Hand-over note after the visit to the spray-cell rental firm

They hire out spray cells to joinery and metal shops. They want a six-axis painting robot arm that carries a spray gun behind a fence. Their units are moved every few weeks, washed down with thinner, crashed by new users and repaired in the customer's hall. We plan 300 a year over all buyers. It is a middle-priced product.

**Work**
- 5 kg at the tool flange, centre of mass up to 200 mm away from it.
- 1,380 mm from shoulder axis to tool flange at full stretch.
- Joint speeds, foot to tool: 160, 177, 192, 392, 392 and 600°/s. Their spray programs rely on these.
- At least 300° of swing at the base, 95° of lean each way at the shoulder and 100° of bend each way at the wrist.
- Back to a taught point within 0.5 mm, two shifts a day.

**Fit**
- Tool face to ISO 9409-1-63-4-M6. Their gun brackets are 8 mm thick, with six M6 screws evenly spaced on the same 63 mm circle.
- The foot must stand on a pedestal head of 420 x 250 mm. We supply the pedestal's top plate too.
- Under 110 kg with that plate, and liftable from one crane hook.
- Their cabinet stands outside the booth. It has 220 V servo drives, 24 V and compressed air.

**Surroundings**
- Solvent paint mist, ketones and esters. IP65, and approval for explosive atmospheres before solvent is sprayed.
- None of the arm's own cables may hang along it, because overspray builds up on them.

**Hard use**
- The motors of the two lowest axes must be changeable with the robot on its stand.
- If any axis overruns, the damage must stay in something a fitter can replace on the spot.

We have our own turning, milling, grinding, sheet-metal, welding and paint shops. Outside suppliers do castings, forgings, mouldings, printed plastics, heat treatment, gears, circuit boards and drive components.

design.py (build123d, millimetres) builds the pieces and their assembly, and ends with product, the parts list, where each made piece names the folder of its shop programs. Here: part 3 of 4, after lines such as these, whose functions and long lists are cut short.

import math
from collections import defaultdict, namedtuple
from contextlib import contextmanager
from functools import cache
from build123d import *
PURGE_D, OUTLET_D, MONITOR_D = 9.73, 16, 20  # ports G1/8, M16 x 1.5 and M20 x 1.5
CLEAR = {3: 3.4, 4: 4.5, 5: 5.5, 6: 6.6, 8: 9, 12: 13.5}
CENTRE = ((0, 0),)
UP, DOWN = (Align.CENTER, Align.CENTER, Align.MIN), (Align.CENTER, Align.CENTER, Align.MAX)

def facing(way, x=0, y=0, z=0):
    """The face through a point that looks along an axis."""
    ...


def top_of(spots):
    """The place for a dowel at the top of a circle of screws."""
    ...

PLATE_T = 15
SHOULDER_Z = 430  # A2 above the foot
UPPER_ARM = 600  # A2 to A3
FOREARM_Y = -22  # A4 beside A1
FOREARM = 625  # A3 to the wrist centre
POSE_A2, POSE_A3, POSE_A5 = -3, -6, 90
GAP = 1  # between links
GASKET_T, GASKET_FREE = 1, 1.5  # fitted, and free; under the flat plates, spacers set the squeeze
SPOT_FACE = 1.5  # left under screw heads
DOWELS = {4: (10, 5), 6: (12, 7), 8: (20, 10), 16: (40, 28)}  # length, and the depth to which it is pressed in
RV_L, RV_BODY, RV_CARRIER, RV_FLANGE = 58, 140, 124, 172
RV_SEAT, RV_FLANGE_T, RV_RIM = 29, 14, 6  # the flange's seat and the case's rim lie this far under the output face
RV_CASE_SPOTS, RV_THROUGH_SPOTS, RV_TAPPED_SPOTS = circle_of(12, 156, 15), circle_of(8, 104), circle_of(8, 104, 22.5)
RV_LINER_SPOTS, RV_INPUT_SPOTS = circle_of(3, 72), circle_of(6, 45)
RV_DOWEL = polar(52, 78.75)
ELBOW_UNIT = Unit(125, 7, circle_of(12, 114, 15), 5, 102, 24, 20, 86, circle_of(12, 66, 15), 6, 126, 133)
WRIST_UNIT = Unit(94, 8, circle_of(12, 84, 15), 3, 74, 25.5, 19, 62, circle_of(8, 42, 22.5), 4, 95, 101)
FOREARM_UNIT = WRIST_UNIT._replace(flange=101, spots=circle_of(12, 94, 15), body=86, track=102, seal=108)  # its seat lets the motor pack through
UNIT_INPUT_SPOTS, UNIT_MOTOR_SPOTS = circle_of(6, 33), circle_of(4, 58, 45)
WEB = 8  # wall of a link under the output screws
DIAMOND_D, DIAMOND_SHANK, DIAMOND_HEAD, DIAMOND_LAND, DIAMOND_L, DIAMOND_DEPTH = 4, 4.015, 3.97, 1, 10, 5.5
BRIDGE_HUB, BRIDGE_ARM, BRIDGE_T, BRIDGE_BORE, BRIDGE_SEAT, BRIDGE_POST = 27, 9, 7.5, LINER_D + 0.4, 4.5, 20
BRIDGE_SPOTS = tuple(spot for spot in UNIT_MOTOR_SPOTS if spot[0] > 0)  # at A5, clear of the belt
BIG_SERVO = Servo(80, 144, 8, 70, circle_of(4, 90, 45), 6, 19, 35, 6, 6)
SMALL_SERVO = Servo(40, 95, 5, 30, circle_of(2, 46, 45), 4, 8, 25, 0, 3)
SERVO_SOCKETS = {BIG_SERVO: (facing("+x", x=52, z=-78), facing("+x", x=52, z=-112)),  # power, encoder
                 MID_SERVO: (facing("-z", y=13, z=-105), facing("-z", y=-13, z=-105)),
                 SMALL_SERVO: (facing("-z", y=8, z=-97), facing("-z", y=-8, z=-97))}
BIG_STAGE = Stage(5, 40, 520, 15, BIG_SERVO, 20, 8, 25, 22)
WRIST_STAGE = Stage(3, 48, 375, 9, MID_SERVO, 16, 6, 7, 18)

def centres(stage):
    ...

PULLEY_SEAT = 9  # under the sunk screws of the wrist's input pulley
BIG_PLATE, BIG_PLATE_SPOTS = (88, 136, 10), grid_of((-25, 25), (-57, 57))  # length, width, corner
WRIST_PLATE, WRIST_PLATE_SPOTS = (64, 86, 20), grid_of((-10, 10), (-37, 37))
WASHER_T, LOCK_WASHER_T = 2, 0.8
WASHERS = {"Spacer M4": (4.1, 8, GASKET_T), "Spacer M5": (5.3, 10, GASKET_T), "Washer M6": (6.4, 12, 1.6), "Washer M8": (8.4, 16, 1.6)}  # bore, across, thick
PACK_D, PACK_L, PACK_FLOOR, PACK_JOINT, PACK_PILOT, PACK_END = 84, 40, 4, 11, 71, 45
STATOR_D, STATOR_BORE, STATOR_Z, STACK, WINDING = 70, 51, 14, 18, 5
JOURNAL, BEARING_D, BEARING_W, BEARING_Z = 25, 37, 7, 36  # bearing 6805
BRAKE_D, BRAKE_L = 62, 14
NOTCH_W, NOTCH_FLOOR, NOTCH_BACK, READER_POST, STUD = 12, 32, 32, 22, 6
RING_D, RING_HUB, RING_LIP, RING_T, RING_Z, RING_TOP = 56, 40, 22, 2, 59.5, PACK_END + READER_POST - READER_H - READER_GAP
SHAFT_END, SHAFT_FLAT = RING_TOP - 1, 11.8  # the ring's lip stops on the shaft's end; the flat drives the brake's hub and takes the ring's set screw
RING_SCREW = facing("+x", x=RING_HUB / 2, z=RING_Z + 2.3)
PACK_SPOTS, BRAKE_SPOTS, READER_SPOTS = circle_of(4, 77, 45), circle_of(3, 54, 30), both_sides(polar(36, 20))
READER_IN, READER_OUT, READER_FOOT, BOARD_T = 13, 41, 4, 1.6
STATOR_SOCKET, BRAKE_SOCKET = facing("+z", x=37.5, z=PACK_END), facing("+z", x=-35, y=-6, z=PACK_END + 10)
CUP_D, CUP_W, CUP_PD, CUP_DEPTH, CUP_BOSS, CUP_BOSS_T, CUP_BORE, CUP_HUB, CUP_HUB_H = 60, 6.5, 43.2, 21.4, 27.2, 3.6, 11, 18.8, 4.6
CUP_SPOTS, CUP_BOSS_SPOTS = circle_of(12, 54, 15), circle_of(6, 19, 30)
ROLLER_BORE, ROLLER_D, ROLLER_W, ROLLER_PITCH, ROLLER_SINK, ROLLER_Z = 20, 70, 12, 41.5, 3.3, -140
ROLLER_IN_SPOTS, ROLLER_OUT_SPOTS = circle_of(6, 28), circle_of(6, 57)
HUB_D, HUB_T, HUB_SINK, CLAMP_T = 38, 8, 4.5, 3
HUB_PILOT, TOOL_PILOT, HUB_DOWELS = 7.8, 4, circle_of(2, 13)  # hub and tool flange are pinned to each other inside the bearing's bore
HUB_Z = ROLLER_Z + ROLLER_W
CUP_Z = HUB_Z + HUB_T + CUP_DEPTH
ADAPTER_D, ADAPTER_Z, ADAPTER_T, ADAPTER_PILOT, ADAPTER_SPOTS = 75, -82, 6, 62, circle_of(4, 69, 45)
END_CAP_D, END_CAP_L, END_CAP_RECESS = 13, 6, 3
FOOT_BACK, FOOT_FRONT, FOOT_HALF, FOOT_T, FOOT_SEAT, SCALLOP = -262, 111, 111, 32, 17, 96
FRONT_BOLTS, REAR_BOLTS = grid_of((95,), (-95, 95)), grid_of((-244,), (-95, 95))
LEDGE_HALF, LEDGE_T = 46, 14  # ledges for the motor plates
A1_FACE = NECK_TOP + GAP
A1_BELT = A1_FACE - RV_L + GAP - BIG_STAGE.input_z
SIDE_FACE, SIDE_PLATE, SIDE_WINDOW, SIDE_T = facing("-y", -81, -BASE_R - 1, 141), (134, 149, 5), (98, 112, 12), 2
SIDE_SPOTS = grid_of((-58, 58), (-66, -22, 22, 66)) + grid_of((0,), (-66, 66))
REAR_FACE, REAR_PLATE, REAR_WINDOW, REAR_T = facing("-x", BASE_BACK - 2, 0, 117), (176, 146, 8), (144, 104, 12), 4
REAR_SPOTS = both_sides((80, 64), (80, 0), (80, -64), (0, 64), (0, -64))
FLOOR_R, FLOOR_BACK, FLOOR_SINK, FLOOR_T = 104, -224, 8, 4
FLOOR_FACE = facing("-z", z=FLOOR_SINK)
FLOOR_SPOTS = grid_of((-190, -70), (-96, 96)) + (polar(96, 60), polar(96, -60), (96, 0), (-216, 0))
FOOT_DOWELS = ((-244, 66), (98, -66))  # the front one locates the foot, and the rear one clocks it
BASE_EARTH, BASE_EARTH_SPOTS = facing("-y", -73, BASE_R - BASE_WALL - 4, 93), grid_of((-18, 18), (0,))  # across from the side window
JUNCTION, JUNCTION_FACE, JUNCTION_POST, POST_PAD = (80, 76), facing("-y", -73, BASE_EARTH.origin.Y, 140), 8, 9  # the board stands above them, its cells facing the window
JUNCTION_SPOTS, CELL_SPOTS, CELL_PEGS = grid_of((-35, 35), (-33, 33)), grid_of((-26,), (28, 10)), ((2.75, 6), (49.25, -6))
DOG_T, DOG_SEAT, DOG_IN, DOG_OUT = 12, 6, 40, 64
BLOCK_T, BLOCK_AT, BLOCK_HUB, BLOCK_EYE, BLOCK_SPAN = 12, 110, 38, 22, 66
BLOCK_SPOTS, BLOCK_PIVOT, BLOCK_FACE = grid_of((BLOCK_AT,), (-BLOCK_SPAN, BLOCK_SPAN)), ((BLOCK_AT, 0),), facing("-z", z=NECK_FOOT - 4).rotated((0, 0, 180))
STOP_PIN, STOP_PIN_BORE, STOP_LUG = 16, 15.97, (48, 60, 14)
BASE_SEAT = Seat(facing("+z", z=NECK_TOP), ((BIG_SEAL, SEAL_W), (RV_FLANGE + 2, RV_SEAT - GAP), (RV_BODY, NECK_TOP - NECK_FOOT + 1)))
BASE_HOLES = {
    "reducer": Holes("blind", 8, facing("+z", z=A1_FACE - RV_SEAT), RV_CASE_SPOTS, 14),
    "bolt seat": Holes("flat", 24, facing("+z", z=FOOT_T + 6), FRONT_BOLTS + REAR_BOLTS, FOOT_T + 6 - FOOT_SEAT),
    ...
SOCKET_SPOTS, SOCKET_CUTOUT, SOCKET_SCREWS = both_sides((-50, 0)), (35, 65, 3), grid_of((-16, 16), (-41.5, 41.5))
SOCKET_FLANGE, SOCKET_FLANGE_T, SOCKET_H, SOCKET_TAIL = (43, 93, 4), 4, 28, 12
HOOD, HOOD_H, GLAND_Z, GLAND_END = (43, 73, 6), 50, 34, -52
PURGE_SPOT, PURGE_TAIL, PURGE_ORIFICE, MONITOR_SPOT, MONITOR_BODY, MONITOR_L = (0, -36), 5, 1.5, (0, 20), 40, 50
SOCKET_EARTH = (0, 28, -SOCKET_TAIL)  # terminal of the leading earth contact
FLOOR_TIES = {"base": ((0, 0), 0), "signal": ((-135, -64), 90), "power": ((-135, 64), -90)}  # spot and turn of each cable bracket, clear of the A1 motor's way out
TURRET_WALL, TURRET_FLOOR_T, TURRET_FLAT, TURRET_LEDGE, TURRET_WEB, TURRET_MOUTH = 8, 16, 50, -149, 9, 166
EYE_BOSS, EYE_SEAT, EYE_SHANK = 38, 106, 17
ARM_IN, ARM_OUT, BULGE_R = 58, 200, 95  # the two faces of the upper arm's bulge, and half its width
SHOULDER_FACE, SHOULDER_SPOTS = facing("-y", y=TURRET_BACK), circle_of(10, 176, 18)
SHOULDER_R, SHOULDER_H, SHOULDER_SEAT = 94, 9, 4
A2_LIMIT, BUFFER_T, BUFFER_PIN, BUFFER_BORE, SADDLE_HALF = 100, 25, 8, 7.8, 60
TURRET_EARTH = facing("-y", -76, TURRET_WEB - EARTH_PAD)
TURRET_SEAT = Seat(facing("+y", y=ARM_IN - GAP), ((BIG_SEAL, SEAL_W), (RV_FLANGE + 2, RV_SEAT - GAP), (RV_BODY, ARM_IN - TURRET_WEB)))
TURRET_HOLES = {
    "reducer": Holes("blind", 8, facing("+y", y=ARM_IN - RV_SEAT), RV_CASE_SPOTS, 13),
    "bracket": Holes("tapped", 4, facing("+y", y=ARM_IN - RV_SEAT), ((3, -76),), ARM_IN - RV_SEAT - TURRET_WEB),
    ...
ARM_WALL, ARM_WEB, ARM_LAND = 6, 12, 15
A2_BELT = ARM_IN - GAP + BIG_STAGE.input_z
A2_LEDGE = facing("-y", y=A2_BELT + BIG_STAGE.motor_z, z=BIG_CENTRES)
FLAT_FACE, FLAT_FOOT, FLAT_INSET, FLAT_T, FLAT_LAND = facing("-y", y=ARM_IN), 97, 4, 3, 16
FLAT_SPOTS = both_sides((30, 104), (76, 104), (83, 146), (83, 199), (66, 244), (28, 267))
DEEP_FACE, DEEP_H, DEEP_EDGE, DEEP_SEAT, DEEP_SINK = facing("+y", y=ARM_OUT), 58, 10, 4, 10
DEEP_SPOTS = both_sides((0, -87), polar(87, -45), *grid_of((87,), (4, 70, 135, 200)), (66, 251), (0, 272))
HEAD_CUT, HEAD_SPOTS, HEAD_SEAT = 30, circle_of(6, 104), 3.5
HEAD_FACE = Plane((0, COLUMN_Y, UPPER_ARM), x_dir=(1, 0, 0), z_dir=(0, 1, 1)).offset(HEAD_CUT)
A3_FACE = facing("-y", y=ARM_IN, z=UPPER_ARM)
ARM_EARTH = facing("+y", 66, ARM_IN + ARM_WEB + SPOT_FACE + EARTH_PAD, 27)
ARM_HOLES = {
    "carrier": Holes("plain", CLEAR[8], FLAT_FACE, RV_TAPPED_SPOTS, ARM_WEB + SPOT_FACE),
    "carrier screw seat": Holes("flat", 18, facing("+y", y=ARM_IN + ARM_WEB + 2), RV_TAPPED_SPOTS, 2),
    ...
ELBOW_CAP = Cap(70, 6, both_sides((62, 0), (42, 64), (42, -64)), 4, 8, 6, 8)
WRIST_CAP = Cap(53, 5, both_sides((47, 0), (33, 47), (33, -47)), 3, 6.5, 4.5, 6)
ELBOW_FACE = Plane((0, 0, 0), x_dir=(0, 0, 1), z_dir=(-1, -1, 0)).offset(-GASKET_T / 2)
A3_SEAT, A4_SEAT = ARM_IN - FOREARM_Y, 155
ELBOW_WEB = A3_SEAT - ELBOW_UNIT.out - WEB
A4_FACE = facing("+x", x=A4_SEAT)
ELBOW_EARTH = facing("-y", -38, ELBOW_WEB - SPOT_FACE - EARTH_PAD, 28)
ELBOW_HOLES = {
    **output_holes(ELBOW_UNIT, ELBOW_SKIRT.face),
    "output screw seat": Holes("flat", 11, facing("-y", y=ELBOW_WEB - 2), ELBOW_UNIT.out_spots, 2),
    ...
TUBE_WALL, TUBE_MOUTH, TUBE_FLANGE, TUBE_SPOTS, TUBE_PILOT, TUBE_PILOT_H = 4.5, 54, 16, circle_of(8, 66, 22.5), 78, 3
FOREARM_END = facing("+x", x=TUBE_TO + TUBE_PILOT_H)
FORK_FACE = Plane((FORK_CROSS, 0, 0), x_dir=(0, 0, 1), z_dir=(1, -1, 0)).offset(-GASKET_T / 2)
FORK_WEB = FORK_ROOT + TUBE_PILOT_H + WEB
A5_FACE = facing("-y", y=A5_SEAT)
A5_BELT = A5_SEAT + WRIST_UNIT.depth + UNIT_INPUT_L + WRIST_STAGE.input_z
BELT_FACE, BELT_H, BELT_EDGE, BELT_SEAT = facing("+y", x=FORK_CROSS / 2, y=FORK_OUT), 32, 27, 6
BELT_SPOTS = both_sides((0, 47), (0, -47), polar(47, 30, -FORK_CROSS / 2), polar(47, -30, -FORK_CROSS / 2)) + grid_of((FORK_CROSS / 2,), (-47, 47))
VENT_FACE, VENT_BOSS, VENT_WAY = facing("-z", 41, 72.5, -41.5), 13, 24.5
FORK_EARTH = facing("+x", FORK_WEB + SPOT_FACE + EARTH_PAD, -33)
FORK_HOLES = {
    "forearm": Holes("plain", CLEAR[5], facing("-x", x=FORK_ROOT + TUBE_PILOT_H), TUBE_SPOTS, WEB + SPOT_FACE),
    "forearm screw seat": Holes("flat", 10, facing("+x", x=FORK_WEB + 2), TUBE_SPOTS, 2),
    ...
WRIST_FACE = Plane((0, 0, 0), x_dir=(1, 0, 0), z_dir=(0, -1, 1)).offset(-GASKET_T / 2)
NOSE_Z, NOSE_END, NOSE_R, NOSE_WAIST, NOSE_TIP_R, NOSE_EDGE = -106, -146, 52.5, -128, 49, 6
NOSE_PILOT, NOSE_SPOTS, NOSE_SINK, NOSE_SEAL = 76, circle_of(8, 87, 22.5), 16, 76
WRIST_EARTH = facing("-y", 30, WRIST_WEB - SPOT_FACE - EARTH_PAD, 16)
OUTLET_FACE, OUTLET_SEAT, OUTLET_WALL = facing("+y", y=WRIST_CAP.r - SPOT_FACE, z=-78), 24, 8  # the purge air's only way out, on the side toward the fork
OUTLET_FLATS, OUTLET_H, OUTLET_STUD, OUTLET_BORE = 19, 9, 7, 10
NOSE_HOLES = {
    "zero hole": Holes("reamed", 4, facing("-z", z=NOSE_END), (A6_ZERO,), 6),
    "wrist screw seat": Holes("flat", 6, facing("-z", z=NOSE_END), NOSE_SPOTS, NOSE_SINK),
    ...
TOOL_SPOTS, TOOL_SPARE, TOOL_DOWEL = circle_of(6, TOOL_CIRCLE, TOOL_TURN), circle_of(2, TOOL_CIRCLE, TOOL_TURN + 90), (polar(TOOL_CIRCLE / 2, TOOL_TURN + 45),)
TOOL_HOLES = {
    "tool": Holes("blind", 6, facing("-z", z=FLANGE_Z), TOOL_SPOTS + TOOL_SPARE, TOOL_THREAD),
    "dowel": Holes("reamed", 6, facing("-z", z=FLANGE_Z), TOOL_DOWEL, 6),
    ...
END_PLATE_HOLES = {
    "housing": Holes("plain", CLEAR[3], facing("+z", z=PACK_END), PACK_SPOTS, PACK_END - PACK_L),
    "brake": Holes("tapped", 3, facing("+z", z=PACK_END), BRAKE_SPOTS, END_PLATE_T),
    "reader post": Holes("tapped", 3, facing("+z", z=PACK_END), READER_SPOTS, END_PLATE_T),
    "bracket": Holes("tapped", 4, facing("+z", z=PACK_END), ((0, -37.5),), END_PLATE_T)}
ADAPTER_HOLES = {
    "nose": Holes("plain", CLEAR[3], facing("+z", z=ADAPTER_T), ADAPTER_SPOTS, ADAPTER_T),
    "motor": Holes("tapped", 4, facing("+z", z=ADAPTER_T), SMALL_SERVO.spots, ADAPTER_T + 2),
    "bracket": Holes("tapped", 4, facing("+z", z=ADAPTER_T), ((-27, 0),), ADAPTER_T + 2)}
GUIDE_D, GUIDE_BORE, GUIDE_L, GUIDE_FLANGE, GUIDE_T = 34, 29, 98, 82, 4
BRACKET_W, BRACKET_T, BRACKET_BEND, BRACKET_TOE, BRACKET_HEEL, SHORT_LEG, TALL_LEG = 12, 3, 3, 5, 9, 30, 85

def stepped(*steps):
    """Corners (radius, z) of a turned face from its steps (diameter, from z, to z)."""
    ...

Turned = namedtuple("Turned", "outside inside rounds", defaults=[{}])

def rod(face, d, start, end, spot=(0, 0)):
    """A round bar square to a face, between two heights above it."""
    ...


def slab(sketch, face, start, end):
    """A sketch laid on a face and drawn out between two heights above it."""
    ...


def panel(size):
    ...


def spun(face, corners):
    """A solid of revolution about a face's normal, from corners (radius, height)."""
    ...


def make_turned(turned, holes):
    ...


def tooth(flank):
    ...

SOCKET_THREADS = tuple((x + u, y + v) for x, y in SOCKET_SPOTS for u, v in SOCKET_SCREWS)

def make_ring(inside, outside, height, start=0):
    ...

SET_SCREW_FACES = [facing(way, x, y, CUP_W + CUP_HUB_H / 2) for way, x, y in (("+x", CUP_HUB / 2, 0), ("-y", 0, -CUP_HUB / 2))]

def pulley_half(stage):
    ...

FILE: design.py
def make_dowel(d):
    length = DOWELS[d][0]
    return make_turned(Turned([(0.4 * d, 0), *stepped((d, 0.15 * d, length - 0.15 * d)), (0.4 * d, length)], stepped((0, 0, length))), {})


def make_diamond_pin():
    d, tip = DIAMOND_D, 0.15 * DIAMOND_D
    with BuildPart() as pin:
        add(spun(Plane.XY, [(0.4 * d, 0), *stepped((DIAMOND_SHANK, tip, DIAMOND_DEPTH), (DIAMOND_HEAD, DIAMOND_DEPTH, DIAMOND_L - tip)), (0.35 * d, DIAMOND_L)]))
        with BuildSketch(Plane.XY.offset(DIAMOND_DEPTH)):
            Circle(d)
            Polygon(*tooth(((-d / 2, DIAMOND_LAND / 2), (0, 0.4 * d), (d / 2, DIAMOND_LAND / 2))), align=None, mode=Mode.SUBTRACT)
        extrude(amount=DIAMOND_L, mode=Mode.SUBTRACT)
    return pin.part


def make_connector_housing():
    with BuildPart() as housing:
        extrude(panel(SOCKET_FLANGE), amount=SOCKET_FLANGE_T)
        extrude(panel(HOOD), amount=SOCKET_H)
        extrude(panel((SOCKET_CUTOUT[0] - 1, SOCKET_CUTOUT[1] - 1, 3)), amount=-SOCKET_TAIL)  # the insert
        with BuildSketch(Plane.YZ):  # locking levers
            Polygon((35, 12), (44, 12), (53, 34), (53, 52), (49, 52), (45, 42), (HOOD[1] / 2, 42), (HOOD[1] / 2, 24), (35, 24), align=None)
            mirror(about=Plane.YZ)
        extrude(amount=11, both=True)
        with Locations(*SOCKET_SCREWS):
            Hole(CLEAR[4] / 2)
    return housing.part


def make_connector_hood():
    with BuildPart() as hood:
        add(slab(panel(HOOD), Plane.XY, SOCKET_H, SOCKET_H + HOOD_H))
        fillet(hood.faces().sort_by(Axis.Z)[-1].edges(), 4)
        add(spun(facing("-y", z=SOCKET_H + GLAND_Z), [(11, 30), (11, -GLAND_END - 4), (9, -GLAND_END)]))
    return hood.part


def make_purge_fitting():
    with BuildPart() as fitting:
        Cylinder(PURGE_D / 2, PURGE_TAIL, align=DOWN)
        with BuildSketch():
            RegularPolygon(6.5, 6, major_radius=False)
        extrude(amount=9)
        Cylinder(6, 16, align=UP)
        Hole(PURGE_ORIFICE / 2)
        add(rod(Plane.XY, 6, 3, 16), mode=Mode.SUBTRACT)
    return fitting.part


def make_purge_monitor():
    with BuildPart() as monitor:
        with BuildSketch():
            RegularPolygon(13.5, 6, major_radius=False)
        extrude(amount=8)
        add(spun(Plane.XY, stepped((MONITOR_D, -6, 8), (MONITOR_BODY, 8, MONITOR_L - 8), (8, MONITOR_L - 8, MONITOR_L))))
        fillet(monitor.edges().filter_by(GeomType.CIRCLE).group_by(SortBy.RADIUS)[-1], 2)
        add(rod(Plane.XY, 6, -6, 12), mode=Mode.SUBTRACT)  # blind port to the diaphragm
    return monitor.part


def make_hexagon(flats, height, hole, stud_d=0):
    with BuildPart() as piece:
        with BuildSketch():
            RegularPolygon(flats / 2, 6, major_radius=False)
        extrude(amount=height)
        if stud_d:
            Cylinder(stud_d / 2, stud_d, align=DOWN)
        Hole(hole / 2)
    return piece.part


def make_vent_valve():
    return make_hexagon(8, 5.5, 2.5, stud_d=5)


def make_outlet_valve():
    with BuildPart() as valve:
        add(make_hexagon(OUTLET_FLATS, OUTLET_H, OUTLET_BORE))
        Cylinder(OUTLET_D / 2, OUTLET_STUD, align=DOWN)
        Hole(OUTLET_BORE / 2)
    return valve.part


def make_lock_nut():
    return make_hexagon(7, 3.2, 4)


def make_eye_bolt():
    with BuildPart() as bolt:
        add(spun(Plane.XY, [(4, -EYE_SHANK), (5, 1 - EYE_SHANK), (5, 0), (12.5, 0), (12.5, 3.6), (3, 8)]))
        with Locations(Location((0, 0, 22.6), (90, 0, 0))):
            Torus(17.5, 5)
    return bolt.part


def make_lock_washer():
    with BuildPart() as washer:
        add(make_ring(4.3, 8, LOCK_WASHER_T))
        with PolarLocations(4, 11):
            Box(2, 0.5, 2, mode=Mode.SUBTRACT)
    return washer.part


def make_standoff(height):
    with BuildPart() as post:
        with BuildSketch():
            RegularPolygon(2.75, 6, major_radius=False)
        extrude(amount=height)
        Cylinder(1.5, STUD, align=DOWN)
        add(rod(Plane.XY, 3, height - STUD, height), mode=Mode.SUBTRACT)
    return post.part


HEADS = {"ISO4762": {3: (5.5, 3, 2.5), 4: (7, 4, 3), 5: (8.5, 5, 4), 6: (10, 6, 5), 8: (13, 8, 6), 10: (16, 10, 8), 12: (18, 12, 10)},  # across, high, key
         "ISO7380": {4: (7.6, 2.2, 2.5), 5: (9.5, 2.75, 3), 8: (14, 4.4, 5)}, "ISO4026": {3: (3, 0, 1.5)}}
SCREW_NAMES = {"ISO4762": "Cap screw", "ISO7380": "Button screw", "ISO4026": "Set screw"}


def make_screw(standard, d, length):
    across, high, key = HEADS[standard][d]
    head = {"ISO4762": [(across / 2, 0), (across / 2, 0.9 * high), (0.45 * across, high)], "ISO4026": [],
            "ISO7380": [(across / 2, 0), (across / 2, 0.15 * high), (0.45 * across, 0.42 * high), (0.35 * across, 0.78 * high), (0.22 * across, high)]}[standard]
    with BuildPart() as screw:
        add(spun(Plane.XY, [(0.38 * d, -length), (d / 2, 0.12 * d - length), (d / 2, 0), *head]))
        with BuildSketch(Plane.XY.offset(high)):
            RegularPolygon(key / 2, 6, major_radius=False)
        extrude(amount=-0.45 * d, mode=Mode.SUBTRACT)
    return screw.part


BASE = Pos(0, 0, PLATE_T)
TURRET = BASE * Pos(0, 0, SHOULDER_Z)
ARM = TURRET * Rot(0, POSE_A2, 0)
ELBOW = ARM * Pos(0, FOREARM_Y, UPPER_ARM) * Rot(0, POSE_A3, 0)
FORK = ELBOW * Pos(FOREARM, 0, 0)
WRIST = FORK * Rot(0, POSE_A5 - 90, 0)

# ================================================================ where each copy goes, in the order of assembly
PLACES, BODIES, JOINS, STEPS, SCREWS = defaultdict(list), defaultdict(list), [], [[]], {}


def point(frame, *at):
    return [round(v, 3) for v in (frame * Pos(*at)).position]


def heading(frame, *way):
    return [round(v, 6) for v in ((frame * Pos(*way)).position - frame.position).normalized()]


def on(link, face, lift=0, turn=0):
    return link * face.offset(lift).location * Rot(0, 0, turn)


def place(name, body, frame):
    PLACES[name].append(frame)
    BODIES[body].append(f"{name}-{len(PLACES[name])}")
    return BODIES[body][-1]


def put(names, frame, travel):
    """One step: the copies come in along the frame's z, from its far side if travel is negative."""
    STEPS[-1].append({"put": names, **({"from": heading(frame, 0, 0, travel), "travel": abs(travel)} if STEPS[-1] else {})})
    return names


def from_aside(*move):
    """The copies of the last step are first brought in sideways."""
    step = STEPS[-1].pop()
    STEPS[-1].append({"put": step["put"], "path": [[v * step["travel"] for v in step["from"]], list(move)]})


def fit(name, body, frame, travel=80, join=None, to=None):
    (copy,) = put([place(name, body, frame)], frame, travel)
    if join:
        JOINS.append([copy, to, join])
    return copy


def fit_unit(frame, travel, *parts):
    return put([place(name, body, frame) for name, body in parts], frame, travel)


def screws(d, length, body, frame, spots=CENTRE, grip=0, standard="ISO4762", travel=520):
    name = f"{SCREW_NAMES[standard]} M{d}x{length}"
    SCREWS[name] = standard, d, length
    return put([place(name, body, frame * Pos(x, y, grip)) for x, y in spots], frame, travel)


@contextmanager
def bench(name, frame, travel):
    """What is built aside, and goes in as one."""
    STEPS.append([])
    yield
    steps = STEPS.pop()
    STEPS[-1].append({"group": name, "steps": steps})
    put([f"@{name}"], frame, travel)


def washers(name, body, frame, spots, lift=0, travel=12):
    put([place(name, body, frame * Pos(x, y, lift)) for x, y in spots], frame, travel)


def dowels(d, body, frame, spots, host):
    """Pins pressed into the face at the frame."""
    for pin in put([place(f"Dowel {d}", body, frame * Pos(x, y, -DOWELS[d][1])) for x, y in spots], frame, 30):
        JOINS.append([pin, host, "press"])


def lay_gasket(name, body, frame, spots, d):
    fit(name, body, frame * Pos(0, 0, (GASKET_T - GASKET_FREE) / 2), 12)
    if name in FOAM_GASKETS:
        washers(f"Spacer M{d}", body, frame, spots)


def close(cover, gasket, body, frame, spots, d, length, seat, standard="ISO4762"):
    lay_gasket(gasket, body, frame, spots, d)
    fit(cover, body, frame * Pos(0, 0, GASKET_T), 12)
    screws(d, length, body, frame, spots, GASKET_T + seat, standard, 70)


def locked_screw(body, frame, length):
    fit("Lock washer", body, frame, 200)
    return screws(4, length, body, frame, grip=LOCK_WASHER_T)[0]


def earth_screw(name, body, frame, *out):
    """Screw and serrated washer for a ring terminal, which leaves along out; it is drawn tight only once the terminal is on"""
    EARTHS[name] = {"on": locked_screw(body, frame, 8), "by": "ring M4", "at": point(frame, 0, 0, 0), "out": heading(frame, *out, 0), "row": heading(frame, 0, 0, 1)}


def bracket(size, body, frame, length=10):
    copy = fit(f"{size} bracket", body, frame, 200)
    locked_screw(body, frame * Pos(0, 0, BRACKET_T), length)
    return copy, frame


def sleeved(name, body, link, frame, carrier):
    """Turret or upper arm with its wear sleeve, set on a carrier's dowel."""
    dowels(6, body, frame, (RV_DOWEL,), carrier)
    with bench(f"{name} set", frame, 120):
        fit("Wear sleeve", body, frame, -20, "press", fit(name, body, link))


def cycloidal(frame, mouth, housing, case, carrier, rotor, guide):
    """An A1 or A2 reducer with its seal and cable guide."""
    fit_unit(frame, 120, ("Cycloidal case", case), ("Cycloidal carrier", carrier), ("Cycloidal input", rotor))
    screws(8, 25, case, frame, RV_CASE_SPOTS, RV_FLANGE_T - RV_SEAT)
    fit("Seal 172", case, mouth, join="press", to=housing)
    fit("Cable guide", carrier, guide, 220)
    screws(4, 10, carrier, guide, RV_LINER_SPOTS, GUIDE_T)


def belt_drive(axis, kind, stage, body, frame, travel):
    """A motor on its plate with its pulley; the frame lies on the joint's axis in the belt's middle, x toward the motor."""
    servo, shaft = stage.servo, f"{axis} motor"
    pulley = frame * Pos(centres(stage), 0, 0) * Rot(0, 0, 180 * (axis == "A1"))
    flange, end = pulley * Pos(0, 0, -stage.motor_z), pulley * Pos(0, 0, servo.shaft_l - stage.motor_z + 0.5)
    with bench(f"{axis} motor set", frame, travel):
        fit(f"{kind} motor plate", body, frame * Pos(centres(stage), 0, -stage.motor_z))
        fit_unit(flange, -60, (f"{kind} servo", body), (f"{kind} servo shaft", shaft))
        screws(servo.screw, 16 if servo is BIG_SERVO else 12, body, flange * FLIP, servo.spots, servo.flange_t)
        fit(f"{kind} motor pulley", shaft, pulley)
        fit(f"{kind} shaft washer", shaft, end)
        screws(servo.end_screw, 12, shaft, end, grip=WASHER_T)
        if stage is WRIST_STAGE:  # hung on the motor's pulley, the belt slides onto the other as the set goes in
            lay_belt(kind, body, frame)
    if stage is BIG_STAGE:  # with the motor slid toward the joint, the belt passes over a flange
        lay_belt(kind, body, frame)
    return flange


def clamp_plate(body, frame):
    """A main motor plate's screws, drawn tight while a spring balance pulls the belt to its tension."""
    washers("Washer M6", body, frame, BIG_PLATE_SPOTS, travel=200)
    screws(6, 20, body, frame, BIG_PLATE_SPOTS, WASHERS["Washer M6"][2])


def lay_belt(kind, body, frame):
    STEPS[-1].append({"put": [place(f"{kind} belt", body, frame)], "in_place": "wound"})


def hollow_unit(kind, unit, frame, housing, output, rotor):
    """A reducer with the sleeve on which the joint's seal runs."""
    parts = fit_unit(frame, 80, (f"{kind} reducer housing", housing), (f"{kind} reducer output", output), (f"{kind} reducer input", rotor))
    fit(f"Wear sleeve {unit.track}", housing, frame, 40, "press", parts[0])


def hang_link(name, body, link, unit, frame, liner):
    """A link with its pin, seal and liner, screwed to a hollow unit's output."""
    with bench(f"{name} set", frame, 140):
        copy = fit(name, body, link)
        fit("Diamond pin", body, frame * Pos(*top_of(unit.out_spots)[0], unit.out + DIAMOND_DEPTH) * FLIP, 40, "press", copy)
        fit(f"Seal {unit.track}", body, frame * Pos(0, 0, GAP) * FLIP, join="press", to=copy)
        collar = fit("Liner collar", body, frame * Pos(0, 0, unit.out), -80, "glue", copy)
        fit(liner, body, frame * Pos(0, 0, unit.out + WEB) * FLIP, join="glue", to=collar)
    screws(unit.out_screw, 16, body, frame, unit.out_spots, unit.out + WEB)


def motor_pack(axis, body, frame):
    """Frameless motor, rear bearing, brake and encoder on the back of a hollow unit, built and run at the bench.
    The input stands on an anvil while the bearing is pressed on, and the stator is let down over the magnets on rods in its four screw holes."""
    rotor = f"{axis} rotor"
    fit("Motor flange", body, frame, 220)
    screws(3, 10, body, frame, UNIT_MOTOR_SPOTS, PACK_FLOOR)
    with bench(f"{axis} rotor set", frame, 220):
        shaft = fit("Rotor shaft", rotor, frame)
        fit("Rotor", rotor, frame, join="glue", to=shaft)
    screws(3, 30, rotor, frame, UNIT_INPUT_SPOTS, STATOR_Z + STACK)
    JOINS.append([fit_unit(frame * Pos(0, 0, BEARING_Z), 220, ("Rear bearing outer ring", body), ("Rear bearing inner ring", rotor))[1], shaft, "press"])
    with bench(f"{axis} stator set", frame, 220):
        housing = fit("Motor housing", body, frame)
        JOINS.append([fit_unit(frame, 60, ("Stator stack", body), ("Stator windings", body))[0], housing, "glue"])
    fit("End plate", body, frame, 220)
    screws(3, 40, body, frame, PACK_SPOTS, PACK_END)
    fit_unit(frame, 220, ("Brake body", body), ("Brake disc", rotor))
    screws(3, 20, body, frame, BRAKE_SPOTS, PACK_END + BRAKE_L)
    fit("Magnet ring", rotor, frame, 220)
    screws(3, 8, rotor, on(frame, RING_SCREW), grip=SHAFT_FLAT + 8 - RING_HUB / 2, standard="ISO4026")
    put([place("Reader post", body, frame * Pos(x, y, PACK_END)) for x, y in READER_SPOTS], frame, 220)
    fit("Encoder board", body, frame * Pos(0, 0, PACK_END + READER_POST + BOARD_T) * Rot(0, 180, 0), -220)
    fit("Pack bridge", body, frame * Pos(0, 0, PACK_END + READER_POST + BOARD_T), 220)
    screws(3, 14, body, frame, READER_SPOTS, PACK_END + READER_POST + BOARD_T + BRIDGE_T)


def pack_bracket(body, frame, turn):
    return bracket("Short", body, frame * Pos(*END_PLATE_HOLES["bracket"].spots[0], PACK_END) * Rot(0, 0, turn), 8)


FLIP = Rot(180, 0, 0)
TIES, EARTHS = {}, {}
FOAM_GASKETS = ("Side gasket", "Rear gasket", "Floor gasket", "Flat gasket")
# Threadlocker, which also seals the threads through the plates, goes on every screw, and flange sealant on the reducers' flanges, the fork's root and the nose; neither is drawn

# A1: base, reducer, turret, belt drive
A1 = BASE * Pos(0, 0, A1_FACE)
fit("Base", "base", BASE)
cycloidal(A1, on(BASE, BASE_SEAT.face), "Base-1", "base", "turret", "A1 input", A1)
sleeved("Turret", "turret", TURRET, A1, "Cycloidal carrier-1")
fit("Stop dog", "turret", A1 * FLIP * Pos(0, 0, RV_L), 250)
screws(8, 75, "turret", A1 * FLIP, RV_THROUGH_SPOTS, RV_L + DOG_SEAT)
STOP = on(BASE, BLOCK_FACE)
dowels(STOP_PIN, "base", STOP, BLOCK_PIVOT, "Base-1")
fit("Stop block", "base", STOP, 250)
washers("Washer M8", "base", STOP, BLOCK_SPOTS, BLOCK_T, 250)
screws(8, 25, "base", STOP, BLOCK_SPOTS, BLOCK_T + WASHERS["Washer M8"][2])
for name, spot in zip(("main", "base"), BASE_EARTH_SPOTS):
    earth_screw(name, "base", on(BASE, BASE_EARTH) * Pos(spot), *((-1, 0) if name == "main" else (0, -1)))
BOARD = on(BASE, JUNCTION_FACE)
put([place("Board post", "base", BOARD * Pos(spot)) for spot in JUNCTION_SPOTS], BOARD, 200)
fit("Junction board", "base", BOARD * Pos(0, 0, JUNCTION_POST), 30)
from_aside(0, 0, -200)
screws(3, 6, "base", BOARD, JUNCTION_SPOTS, JUNCTION_POST + BOARD_T)
A1_INPUT, A1_STAGE = A1 * FLIP * Pos(0, 0, RV_L - GAP), BASE * Pos(0, 0, A1_BELT) * Rot(0, 0, 180)
fit("Main input pulley", "A1 input", A1_INPUT, 250)
screws(4, 45, "A1 input", A1_INPUT, RV_INPUT_SPOTS, BIG_STAGE.input_z + pulley_half(BIG_STAGE))
A1_MOTOR = belt_drive("A1", "Main", BIG_STAGE, "base", A1_STAGE, -240)
clamp_plate("base", A1_MOTOR * FLIP)
FLOOR, REAR = on(BASE, FLOOR_FACE, GASKET_T), on(BASE, REAR_FACE, GASKET_T + REAR_T)
lay_gasket("Floor gasket", "base", on(BASE, FLOOR_FACE), FLOOR_SPOTS, 4)
with bench("floor set", FLOOR, 130):
    fit("Floor plate", "base", FLOOR)
    TIES.update({key: bracket("Tall", "base", FLOOR * Pos(spot) * FLIP * Rot(0, 0, turn), 8) for key, (spot, turn) in FLOOR_TIES.items()})
screws(4, 12, "base", FLOOR, FLOOR_SPOTS, FLOOR_T, "ISO7380")
lay_gasket("Rear gasket", "base", on(BASE, REAR_FACE), REAR_SPOTS, 5)
with bench("stand", BASE, -40):  # the plate stays on its stand, and the arm is lowered onto it by the eye
    dowels(8, "base", BASE, FOOT_DOWELS, fit("Pedestal plate", "base", Pos(0, 0, 0)))
screws(12, 30, "base", BASE, REAR_BOLTS, FOOT_SEAT)
screws(12, 30, "base", BASE, FRONT_BOLTS, FOOT_SEAT, travel=50)
from_aside(100, 0, 0)
screws(8, 10, "base", on(BASE, BASE_HOLES["earth point"].face), BASE_HOLES["earth point"].spots, standard="ISO7380")

# A2: reducer in the turret, upper arm, belt drive in the bulge
A2 = on(TURRET, facing("+y", y=ARM_IN))
A2_ARM, A2_STAGE = on(ARM, facing("+y", y=ARM_IN)), on(ARM, facing("-y", y=A2_BELT), turn=90)

TIES["turret"] = bracket("Tall", "turret", on(TURRET, facing("+y", y=TURRET_WEB)) * Pos(TURRET_HOLES["bracket"].spots[0]) * Rot(0, 180, 0))
earth_screw("turret", "turret", on(TURRET, TURRET_EARTH), 0, -1)
cycloidal(A2, on(TURRET, TURRET_SEAT.face), "Turret-1", "turret", "upper arm", "A2 input", A2_ARM * FLIP * Pos(0, 0, RV_L))
PLACES["Cycloidal carrier"][-1] = PLACES["Cycloidal input"][-1] = A2_ARM
for end, turn in (("front", Pos()), ("rear", Pos(0, 0, BUFFER_T) * Rot(0, 180, 0))):
    seat = TURRET_HOLES[f"{end} buffer"]
    dowels(BUFFER_PIN, "turret", on(TURRET, seat.face), seat.spots, "Turret-1")
    JOINS.append([*put([place("Buffer", "turret", on(TURRET, seat.face) * turn)], on(TURRET, seat.face), 220), "Turret-1", "glue"])
sleeved("Upper arm", "upper arm", ARM, A2_ARM, "Cycloidal carrier-2")
earth_screw("arm", "upper arm", on(ARM, ARM_EARTH), -1, -4)
washers("Washer M8", "upper arm", A2_ARM, RV_TAPPED_SPOTS, ARM_WEB, 180)
screws(8, 25, "upper arm", A2_ARM, RV_TAPPED_SPOTS, ARM_WEB + WASHERS["Washer M8"][2])
fit("Main input pulley", "A2 input", A2_ARM * Pos(0, 0, -GAP), 180)
screws(4, 45, "A2 input", A2_ARM, RV_INPUT_SPOTS, BIG_STAGE.input_z + pulley_half(BIG_STAGE) - GAP)
TIES["shoulder"] = bracket("Tall", "upper arm", on(ARM, FLAT_FACE, -ARM_WEB - SPOT_FACE) * Pos(ARM_HOLES["lower bracket"].spots[0]) * FLIP)
for key, spot, turn in zip(("bulge", "column"), ARM_HOLES["upper bracket"].spots, (0, 180)):
    TIES[key] = bracket("Short", "upper arm", on(ARM, A2_LEDGE, -LEDGE_T) * Pos(spot) * FLIP * Rot(0, 0, turn))
A2_MOTOR = belt_drive("A2", "Main", BIG_STAGE, "upper arm", A2_STAGE, 360)
clamp_plate("upper arm", A2_MOTOR * Pos(0, 0, BIG_STAGE.plate_t))

# A3: reducer and motor pack in the head of the column
A3 = on(ARM, A3_FACE, turn=-30)  # the motor's plug faces the cap's opening
A3_ELBOW, A3_PACK = on(ELBOW, facing("-y", y=A3_SEAT)), A3 * Pos(0, 0, -ELBOW_UNIT.depth) * Rot(0, 180, 0)
with bench("A3 drive", A3, 140):
    hollow_unit("Elbow", ELBOW_UNIT, A3, "upper arm", "elbow", "A3 rotor")
    PLACES["Elbow reducer output"][-1] = A3_ELBOW
    motor_pack("A3", "upper arm", A3_PACK)
    TIES["head"] = pack_bracket("upper arm", A3_PACK, 0)
screws(5, 16, "upper arm", A3, ELBOW_UNIT.spots, ELBOW_UNIT.flange_t)
hang_link("Elbow", "elbow", ELBOW, ELBOW_UNIT, A3_ELBOW, "Long liner")

# A4: reducer and motor pack as one, from the front of the elbow
A4 = on(ELBOW, A4_FACE)
A4_PACK = A4 * Pos(0, 0, -WRIST_UNIT.depth) * Rot(0, 180, 0)
with bench("A4 drive", A4, 140):
    hollow_unit("Forearm", FOREARM_UNIT, A4, "elbow", "forearm", "A4 rotor")
    motor_pack("A4", "elbow", A4_PACK)
screws(3, 16, "elbow", A4, FOREARM_UNIT.spots, FOREARM_UNIT.flange_t)
TIES["pack"] = pack_bracket("elbow", A4_PACK, -90)
for key, size, spot, turn in zip(("elbow", "forearm"), ("Tall", "Short"), ELBOW_HOLES["bracket"].spots, (0, 180)):
    TIES[key] = bracket(size, "elbow", on(ELBOW, ELBOW_HOLES["bracket"].face, -WEB - SPOT_FACE) * Pos(spot) * Rot(0, 180, turn))
earth_screw("elbow", "elbow", on(ELBOW, ELBOW_EARTH), 2, 1)
hang_link("Forearm", "forearm", ELBOW, FOREARM_UNIT, A4, "Long liner")
dowels(4, "forearm", on(ELBOW, FOREARM_END), top_of(TUBE_SPOTS), "Forearm-1")
put([place("Fork", "forearm", FORK)], A4, 40)
screws(5, 16, "forearm", on(ELBOW, FOREARM_END), TUBE_SPOTS, WEB)
TIES["fork"] = bracket("Short", "forearm", on(FORK, facing("+x", x=FORK_WEB)) * Pos(FORK_HOLES["root bracket"].spots[0]) * Rot(0, 0, 90))
earth_screw("fork", "forearm", on(FORK, FORK_EARTH), 1, 1)

# A5: reducer in the fork's side arm, belt drive from the motor that lies across the fork
A5, A5_STAGE = on(FORK, A5_FACE), on(FORK, facing("+y", y=A5_BELT))
A5_INPUT = A5_STAGE * Pos(0, 0, -WRIST_STAGE.input_z)
hollow_unit("Wrist", WRIST_UNIT, A5, "forearm", "wrist", "A5 input")
screws(3, 16, "forearm", A5, WRIST_UNIT.spots, WRIST_UNIT.flange_t)
hang_link("Wrist housing", "wrist", WRIST, WRIST_UNIT, A5, "Short liner")
earth_screw("wrist", "wrist", on(WRIST, WRIST_EARTH), -1, 1.5)
fit("Wrist input pulley", "A5 input", A5_INPUT)
screws(3, 16, "A5 input", A5_INPUT, UNIT_INPUT_SPOTS, PULLEY_SEAT)
TIES["side"] = bracket("Short", "forearm", on(FORK, FORK_HOLES["side bracket"].face))
A5_MOTOR = belt_drive("A5", "Wrist", WRIST_STAGE, "forearm", A5_STAGE, 140)
screws(4, 12, "forearm", A5_MOTOR, WRIST_PLATE_SPOTS, WRIST_STAGE.plate_t)
A5_BACK = A5 * FLIP * Pos(0, 0, WRIST_UNIT.depth)
put([place("Bridge post", "forearm", A5_BACK * Pos(spot)) for spot in BRIDGE_SPOTS], A5_BACK, 40)
fit("Wrist bridge", "forearm", A5_BACK * Pos(0, 0, BRIDGE_POST))
screws(3, 12, "forearm", A5_BACK, BRIDGE_SPOTS, BRIDGE_POST + BRIDGE_T)

# A6: the nose with bearing, cup set, tool flange and motor
# The cup set is packed with 10 g of strain wave grease, which the nose's seal, the motor's oil seal and sealant on both faces of the adapter keep in
ROLLER, CUP, A6_MOTOR = (WRIST * Pos(0, 0, z) for z in (ROLLER_Z, CUP_Z, ADAPTER_Z + ADAPTER_T))
A6_MOTOR = A6_MOTOR * FLIP * Rot(0, 0, 90)
with bench("A6 drive", WRIST, -150):
    fit("Nose", "wrist", WRIST)
    fit_unit(ROLLER, -40, ("Roller bearing outer ring", "wrist"), ("Roller bearing inner ring", "flange"))
    screws(3, 16, "wrist", ROLLER * FLIP, ROLLER_OUT_SPOTS, -ROLLER_SINK)
    fit("Seal 70", "wrist", on(WRIST, facing("-z", z=NOSE_END)), join="press", to="Nose-1")
    with bench("hub set", WRIST, 80):
        dowels(4, "flange", WRIST * Pos(0, 0, HUB_Z - HUB_PILOT) * FLIP, HUB_DOWELS, fit("Output hub", "flange", WRIST * Pos(0, 0, HUB_Z)))
    screws(3, 8, "flange", WRIST, ROLLER_IN_SPOTS, HUB_Z + HUB_T - HUB_SINK)
    fit("Tool flange", "flange", WRIST, -40)
    screws(3, 12, "flange", on(WRIST, TOOL_HOLES["bearing"].face), ROLLER_IN_SPOTS)
    fit("Circular spline", "wrist", CUP)
    screws(3, 12, "wrist", CUP, CUP_SPOTS, CUP_W)
    fit("Flexspline", "flange", CUP)
    fit("Clamp ring", "flange", CUP * Pos(0, 0, CUP_BOSS_T - CUP_DEPTH))
    screws(5, 12, "flange", CUP, CUP_BOSS_SPOTS, CUP_BOSS_T + CLAMP_T - CUP_DEPTH)
    with bench("A6 motor set", WRIST, 60):
        fit("Motor adapter", "wrist", WRIST * Pos(0, 0, ADAPTER_Z))
        fit_unit(A6_MOTOR, -60, ("Flange servo", "wrist"), ("Flange servo shaft", "A6 motor"))
        screws(4, 12, "wrist", WRIST, SMALL_SERVO.spots, ADAPTER_Z + ADAPTER_T + SMALL_SERVO.flange_t)
        fit("Generator spacer", "A6 motor", CUP * Pos(0, 0, CUP_W + CUP_HUB_H), -40)
        fit("Wave generator", "A6 motor", CUP, -40)
        fit("Generator cap", "A6 motor", CUP * FLIP, 40)
        screws(SMALL_SERVO.end_screw, 8, "A6 motor", CUP * FLIP, grip=END_CAP_L)
        for face in SET_SCREW_FACES:
            screws(3, 5, "A6 motor", on(CUP, face), grip=5 - (CUP_HUB - SMALL_SERVO.shaft) / 2, standard="ISO4026")
    screws(3, 12, "wrist", WRIST, ADAPTER_SPOTS, ADAPTER_Z + ADAPTER_T)
    TIES["wrist"] = bracket("Tall", "wrist", WRIST * Pos(*ADAPTER_HOLES["bracket"].spots[0], ADAPTER_Z + ADAPTER_T) * Rot(0, 0, -90))
LAST_OPEN = screws(3, 30, "wrist", on(WRIST, NOSE_HOLES["wrist"].face), NOSE_SPOTS)[-1]

# The harness's tails hang out of the rear window, where they are pinned into the connectors before the plate is shut
with bench("rear set", REAR, 60):
    fit("Rear plate", "base", REAR * Pos(0, 0, -REAR_T))
    fit("Purge fitting", "base", REAR * Pos(PURGE_SPOT), 30)
    fit("Purge monitor", "base", REAR * Pos(MONITOR_SPOT), 30)
    for spot in SOCKET_SPOTS:  # the hoods belong to the floor cables: they are plugged on last and held by the levers
        fit_unit(REAR * Pos(spot), 70, ("Connector housing", "base"), ("Connector hood", "base"))
    screws(4, 8, "base", REAR, SOCKET_THREADS, SOCKET_FLANGE_T)
screws(5, 12, "base", REAR, REAR_SPOTS, standard="ISO7380", travel=90)

# Covers, once the harness is in; then the lifting eye, the two air valves, and the screws for hose clips and gun
close("Side plate", "Side gasket", "base", on(BASE, SIDE_FACE), SIDE_SPOTS, 5, 10, SIDE_T, "ISO7380")
close("Shoulder cover", "Shoulder gasket", "turret", on(TURRET, SHOULDER_FACE), SHOULDER_SPOTS, 4, 10, SHOULDER_SEAT)
close("Flat cover", "Flat gasket", "upper arm", on(ARM, FLAT_FACE), FLAT_SPOTS, 4, 10, FLAT_T, "ISO7380")
close("Deep cover", "Deep gasket", "upper arm", on(ARM, DEEP_FACE), DEEP_SPOTS, 5, 12, DEEP_SEAT)
close("Head cap", "Head gasket", "upper arm", on(ARM, HEAD_FACE), HEAD_SPOTS, 3, 10, HEAD_SEAT)
close("Elbow cap", "Elbow gasket", "elbow", on(ELBOW, ELBOW_FACE), ELBOW_CAP.spots, 4, 16, ELBOW_CAP.seat)
close("Wrist cap", "Wrist gasket", "forearm", on(FORK, FORK_FACE), WRIST_CAP.spots[:4], 3, 12, WRIST_CAP.seat)
screws(3, 12, "forearm", on(FORK, FORK_FACE), WRIST_CAP.spots[4:], GASKET_T + WRIST_CAP.seat, travel=20)
from_aside(0, -120, 0)
close("Wrist cap", "Wrist gasket", "wrist", on(WRIST, WRIST_FACE), WRIST_CAP.spots, 3, 12, WRIST_CAP.seat)
close("Belt cover", "Belt gasket", "forearm", on(FORK, BELT_FACE), BELT_SPOTS, 3, 12, BELT_SEAT)
fit("Eye bolt", "turret", on(TURRET, TURRET_HOLES["eye"].face))
screws(5, 6, "elbow", on(ELBOW, ELBOW_HOLES["hose clip"].face), ELBOW_HOLES["hose clip"].spots)
fit("Lock nut", "forearm", on(FORK, FORK_HOLES["hose clip"].face))
screws(4, 20, "forearm", on(FORK, FORK_HOLES["hose clip"].face), grip=14)
fit("Vent valve", "forearm", on(FORK, VENT_FACE), 70)
fit("Outlet valve", "wrist", on(WRIST, OUTLET_FACE), 70)
screws(6, 14, "flange", on(WRIST, TOOL_HOLES["tool"].face), TOOL_SPOTS, 8)  # they clamp the user's 8 mm gun bracket, which is left out

# ================================================================ wiring
# The six servo drives, the supplies, the purge controller and the stop button stand in the control cabinet; three floor cables come from it.
#   Motors    drive n to motor n: three phases of 220 V and earth; 5, 5, 2.8, 1.4, 1.5 and 1 A, three times that at peak; motor floor cable, base, lower, upper and wrist harness
#   Brakes    24 V from drive n's brake output to brake n, 0.4 A each, by the same way
#   Encoders  5 V, 0.6 A, fused at 1 A on the junction board, and an RS-485 pair from encoder n to drive n; encoder floor cable, signal trunk, A1 lead, lower, upper and wrist harness.
#             Each encoder has a screen of its own, which has a contact in every plug and meets the frame on the boards
#   Backup    3.6 V from two cells on the junction board, under 1 mA, each behind a 62 mA fuse and a diode, feeds the six turn counters through 100 ohms.
#             The cells are changed one after the other through the side window, so that the counts last with the power off
#   Stop      cuts the torque of all drives and the 24 V, so that the six spring brakes close
#   Earth     from the connector's leading contact to the base, from there in AWG18 to turret, upper arm and elbow, and in AWG22 to fork and wrist housing; and a wire to each motor
#   Purge     the cabinet's regulator gives 2.5 bar, which the orifice in the rear plate's fitting meters to 60 l/min. The air flows from the base through every room and joint, and
#             leaves only by the valve at the far end of the wrist housing, across which this flow makes 40 mbar. The monitor reads that pressure: an open cover or a leak
#             anywhere takes it under 35, a blocked way over 60. The cabinet gives power after 4 minutes within this window and cuts it outside, over 60 the air too;
#             monitor floor cable, intrinsically safe
# The harnesses part behind the side plate and under the deep cover, so that the A1 and A2 belts come off, and under the elbow cap, so that the wrist harness is changed alone.
# The A1 motor set is changed on the standing robot: it is let down off its ledges, tilted tail forward, and drawn out of the rear window.
# A wrap of silicone tape, which is not drawn, keeps the wires off the bracket under each tie
AXES = ("A1", "A2", "A3", "A4", "A5", "A6")
ENCODER_NETS = ("+5V", "GND", "{axis}_D+", "{axis}_D-", "VBAT", "SCREEN")
ENCODER_CORES = (("red", 0.1), ("black", 0.1), ("white", 0.03), ("violet", 0.03), ("orange", 0.001), ("bare", 0))  # colour, amps
DATA_PINS = (2, 3, 5)
TRUNK_NETS = ("+5V_IN", "+5V_IN", "GND", "GND", *(ENCODER_NETS[k].format(axis=axis) for axis in AXES for k in DATA_PINS))
PHASES = dict(zip(AXES, (("AWG18", 5), ("AWG18", 5), ("AWG22", 2.8), ("AWG24", 1.4), ("AWG24", 1.5), ("AWG24", 1))))  # wire, amps
FINE = "AWG26 PTFE flex 600 V"


def socket(copy, frame, face, plug, threaded_bare=True):
    mouth = frame * face.location
    return {"on": copy, "by": plug, "at": point(mouth, 0, 0, 0), "out": heading(mouth, 0, 0, 1), "row": heading(mouth, 1, 0, 0), "fitted_in_place": threaded_bare}


def servo_ends(axis, copy, frame, servo):
    plugs = zip(("power", "encoder"), SERVO_SOCKETS[servo], ("Mini-Fit 2x3" if servo is BIG_SERVO else "Micro-Fit 2x3", "JST PH 6"))
    return {f"{axis} {name}": socket(copy, frame, face, plug, axis == "A2") for name, face, plug in plugs}


def pack_ends(axis, n, frame):
    return {f"{axis} power": socket(f"Stator windings-{n}", frame, STATOR_SOCKET, "Micro-Fit 2x2"), f"{axis} brake": socket(f"Brake body-{n}", frame, BRAKE_SOCKET, "JST PH 2"),
            f"{axis} encoder": {"board": f"Encoder board-{n}", "ref": "J1", "fitted_in_place": True}}


def heavy_duty(n, drawn, mate, at, out):
    frame = REAR * Pos(SOCKET_SPOTS[n - 1])
    return {"on": f"Connector {mate}-{n}", "drawn": f"Connector {drawn}-{n}", "by": "heavy-duty 42", "amps": 10, "at": point(frame, *at), "out": heading(frame, *out), "keyed": "coding pins"}


def tie(key, at, along):
    copy, frame = TIES[key]
    return {"tie": copy, "at": point(frame, *at), "along": heading(frame, *along)}


# Where two harnesses part: body, frame, the way along the plug pairs and across them, and each pair's plug and place
BASE_PARTING = "base", BASE, (-1, 0, 0), (0, 1, 0), {"base phases": ("Mini-Fit 2x11", (-62, -54, 62)), "base brakes": ("Micro-Fit 2x5", (-62, -66, 88))}
BULGE_PARTING = "upper arm", ARM, (1, 0, 0), (0, 1, 0), {"phases": ("Micro-Fit 2x9", (-5, 175, 98)), "signals": ("DF11 2x16", (-5, 132, 98))}
ELBOW_PARTING = "elbow", ELBOW, (0, -1, 0), (1, 0, 0), {"wrist phases": ("Micro-Fit 2x5", (-16, 0, 38)), "wrist signals": ("DF11 2x8", (12, 0, 42))}


def parting(where, side, other, threaded_bare=False):
    """The halves of its plug pairs that lie toward the cabinet (side 1) or toward the tool."""
    body, frame, out, row, pairs = where
    return {name: {"by": plug, "body": body, "at": point(frame, *at), "out": heading(frame, Vector(out) * side), "row": heading(frame, *row), "mates": f"{other}.{name}",
                   "fitted_in_place": threaded_bare} for name, (plug, at) in pairs.items()}


Pins = namedtuple("Pins", "phases brake encoder")  # where an axis's wires end: each a plug, and the pin before its first


def at_connector(axis):
    n = AXES.index(axis)
    return Pins(("power", 6 * n), ("power", 6 * n + 4), ("board", 0))


def at_base(axis):
    n = AXES.index(axis) - 1
    return Pins(("base phases", 4 * n), ("base brakes", 2 * n), ("board", 6 * n))


def at_bulge(axis):
    n = AXES.index(axis) - 2
    return Pins(("phases", 4 * n), ("signals", 24 + 2 * n), ("signals", 6 * n))


def at_elbow(axis):
    n = AXES.index(axis) - 4
    return Pins(("wrist phases", 4 * n), ("wrist signals", 12 + 2 * n), ("wrist signals", 6 * n))


def at_motor(axis):
    return Pins((f"{axis} power", 0), (f"{axis} brake", 0) if axis in ("A3", "A4") else (f"{axis} power", 4), (f"{axis} encoder", 0))


def wires(start, end, *cores):
    return [[net, *(f"{plug}.{before + pin}" for plug, before in (start, end)), kind, amps] for pin, net, kind, amps in cores]


def power_wires(axis, start, end):
    size, amps = PHASES[axis]
    cores = ((f"{axis}_U", "brown", amps), (f"{axis}_V", "black", amps), (f"{axis}_W", "grey", amps), ("PE", "green-yellow", 0))
    return (wires(start.phases, end.phases, *[(pin, net, f"{size} PTFE flex 600 V {colour}", load) for pin, (net, colour, load) in enumerate(cores, 1)])
            + wires(start.brake, end.brake, (1, f"{axis}_BRAKE+", f"{FINE} yellow", 0.4), (2, f"{axis}_BRAKE-", f"{FINE} blue", 0.4)))


def encoder_cable(axis, start, end):
    (plug, before), (other, after) = start.encoder, end.encoder
    nets = [net.format(axis=axis) + f">{net[-2:]}" * ("{" in net and other in ("A3 encoder", "A4 encoder")) for net in ENCODER_NETS]
    return {"kind": "5x0.08 screened twisted FEP robot cable 600 V", "d": 2.6, "from": plug, "to": other,
            "cores": [[net, str(before + pin), str(after + pin), *core] for pin, (net, core) in enumerate(zip(nets, ENCODER_CORES), 1)]}


def wrist_encoder(axis):
    """Three loose wires for the supply, and a thin screened pair for the data."""
    start, end = at_elbow(axis).encoder, at_motor(axis).encoder
    cores = [(k + 1, net.format(axis=axis), *ENCODER_CORES[k]) for k, net in enumerate(ENCODER_NETS)]
    pair = {"kind": "2x0.05 screened twisted PFA robot cable 600 V", "d": 1.2, "from": start[0], "to": end[0],
            "cores": [[net, str(start[1] + pin), str(pin), colour, amps] for pin, net, colour, amps in cores if pin - 1 in DATA_PINS]}
    return wires(start, end, *[(pin, net, f"{FINE} {colour}", amps) for pin, net, colour, amps in cores if pin - 1 not in DATA_PINS]), pair


def data_pair(axis):
    first = 5 + len(DATA_PINS) * AXES.index(axis)
    return {"kind": "2x0.13 screened twisted FEP cable 600 V", "d": 2.2, "from": "signal", "to": "board",
            "cores": [[TRUNK_NETS[pin - 1], str(pin), str(pin), *ENCODER_CORES[k]] for pin, k in enumerate(DATA_PINS, first)]}


def earth_chain(*pins, size="AWG18"):
    return [["PE", start, end, f"{size} PTFE flex 600 V green-yellow"] for start, end in zip(pins, pins[1:])]


def served(stretches, *more):
    """Wires and encoder cable for each (axis, start, end)."""
    return {"wires": [*more, *(wire for stretch in stretches for wire in power_wires(*stretch))], "cables": [encoder_cable(*stretch) for stretch in stretches]}


def braided(*via):
    return {"via": list(via), "cover": "braid"}


def floor_cable(name, n, kind, d, amps):
    """The first stretch of a cable that goes on to the cabinet."""
    gland, frame = (0, GLAND_END, SOCKET_H + GLAND_Z), REAR * Pos(SOCKET_SPOTS[n - 1])
    onward = {"by": "open", "at": point(frame * Pos(gland), 0, -68, -17), "out": heading(frame, 0, 15, 8)}
    return {"name": name, "ends": {"hood": heavy_duty(n, "hood", "housing", gland, (0, -1, 0)), "cabinet": onward}, "runs": [["hood", 71, "cabinet"]],
            "cables": [{"kind": kind, "d": d, "from": "hood", "to": "cabinet", "amps": amps}]}


A1_ENDS, MONITOR, POWER_SOCKET = servo_ends("A1", "Main servo-1", A1_MOTOR, BIG_SERVO), REAR * Pos(MONITOR_SPOT), REAR * Pos(SOCKET_SPOTS[1])
HARNESSES = [
    {"name": "Base", "after": LAST_OPEN,
     "ends": {"power": heavy_duty(2, "housing", "hood", (0, 0, -SOCKET_TAIL), (0, 0, -1)),
              "leading earth": {"on": "Connector housing-2", "by": "ferrule", "at": point(POWER_SOCKET, *SOCKET_EARTH), "out": heading(REAR, 0, 0, -1)},
              **{f"{name} earth": EARTHS[name] for name in ("main", "base")}, "A1 power": A1_ENDS["A1 power"], **parting(BASE_PARTING, 1, "Lower")},
     "holds": {"split": tie("power", (3.5, 0, 82), (0, 3, -1))},
     "runs": [braided("power", 135, "split"), ["leading earth", 145, "split"], ["split", 120, point(BASE, -78, -25, 90), "A1 power"], ["split", 75, "base phases"], ["split", 70, "base brakes"],
              ["split", 260, point(BASE, -100, -30, 30), point(BASE, -110, 60, 35), "main earth"], ["split", 265, point(BASE, -95, -30, 30), point(BASE, -65, 60, 30), "base earth"]],
     "wires": [*power_wires("A1", at_connector("A1"), at_motor("A1")), *(wire for axis in AXES[1:] for wire in power_wires(axis, at_connector(axis), at_base(axis))),
               *earth_chain("leading earth.1", "main earth.1"), *earth_chain("base earth.1", "base phases.21")]},
    {"name": "Lower", "after": LAST_OPEN,
     "ends": {**parting(BASE_PARTING, -1, "Base"), "board": {"board": "Junction board-1", "ref": "J3"}, **{f"{name} earth": EARTHS[name] for name in ("turret", "arm")},
              **servo_ends("A2", "Main servo-2", A2_MOTOR, BIG_SERVO), **parting(BULGE_PARTING, 1, "Upper", True)},
     "holds": {"base": tie("base", (1, 0, 78), (0, 0, 1)), "turret": tie("turret", (3, 0, 55), (0, 2, 1)),
               "shoulder": tie("shoulder", (3, 0, 82), (0, -1, 0)), "bulge": tie("bulge", (5, 0, 27), (0, -1, 0))},
     "runs": [["base phases", 115, point(BASE, -10, -25, 48), "base"], ["base brakes", 120, point(BASE, -8, -25, 58), "base"],
              braided("board", 150, point(BASE, -45, 35, 80), point(BASE, -16, 14, 48), "base"),
              ["base", 305, point(A1, 0, 0, -GUIDE_L), point(A1, 0, 0, 0), "turret"],
              ["turret", 330, point(TURRET, 0, -45, -20), point(A2, 0, 0, -RV_L), point(A2, 0, 0, GUIDE_L - RV_L), point(ARM, 25, 142, 10), "shoulder"],
              ["turret", 130, "turret earth"], ["shoulder", 115, "arm earth"], ["shoulder", 80, "phases"], ["shoulder", 85, "signals"],
              braided("shoulder", 110, "bulge"), ["bulge", 145, point(ARM, 35, 160, 238), "A2 power"], ["bulge", 160, point(ARM, 35, 195, 232), "A2 encoder"]],
     **served([("A2", at_base("A2"), at_motor("A2")), *((axis, at_base(axis), at_bulge(axis)) for axis in AXES[2:])],
              *earth_chain("base phases.21", "turret earth.1", "arm earth.1", "phases.17"))},

    {"name": "Upper", "after": LAST_OPEN,
     "ends": {**parting(BULGE_PARTING, -1, "Lower", True), "elbow earth": EARTHS["elbow"], **pack_ends("A3", 1, A3_PACK), **pack_ends("A4", 2, A4_PACK),
              **parting(ELBOW_PARTING, 1, "Wrist", True)},
     "holds": {"column": tie("column", (2, 0, 27), (0, 1, 0)), "head": tie("head", (15, 0, 27), (0, 1, 0)), "elbow": tie("elbow", (18, 0, 72), (0, 0, 1)),
               "pack": tie("pack", (6.5, 0, 27), (0, 1, 0))},
     "runs": [["phases", 105, "column"], ["signals", 100, "column"], braided("column", 440, point(ARM, -25, 130, 270), point(ARM, -25, 150, 500), "head"),
              ["head", 60, point(A3_PACK, 38, -10, 66), "A3 power"], ["head", 70, point(A3_PACK, -15, -24, 70), "A3 brake"], ["head", 75, "A3 encoder"],
              ["column", 673, point(ARM, -20, 144, 270), point(ARM, 4, 170, 520), point(A3_PACK, 0, -18, 92), point(A3_PACK, 0, 0, 60), point(ELBOW, 0, ELBOW_WEB + WEB, 0), "elbow"],
              ["elbow", 140, point(ELBOW, -25, -35, 12), point(ELBOW, -38, 15, 22), "elbow earth"], ["elbow", 115, point(ELBOW, 30, -38, -25), "pack"],
              ["pack", 70, point(ELBOW, 56, 30, -30), "A4 brake"], ["elbow", 100, point(ELBOW, 30, -42, 0), "A4 power"], ["elbow", 90, point(ELBOW, 16, -44, 8), "A4 encoder"],
              ["elbow", 80, point(ELBOW, -10, -42, 19), "wrist phases"], ["elbow", 95, point(ELBOW, 4, -45, 21), "wrist signals"]],
     **served([*((axis, at_bulge(axis), at_motor(axis)) for axis in AXES[2:4]), *((axis, at_bulge(axis), at_elbow(axis)) for axis in AXES[4:])],
              *earth_chain("phases.17", "elbow earth.1", "wrist phases.9"))},
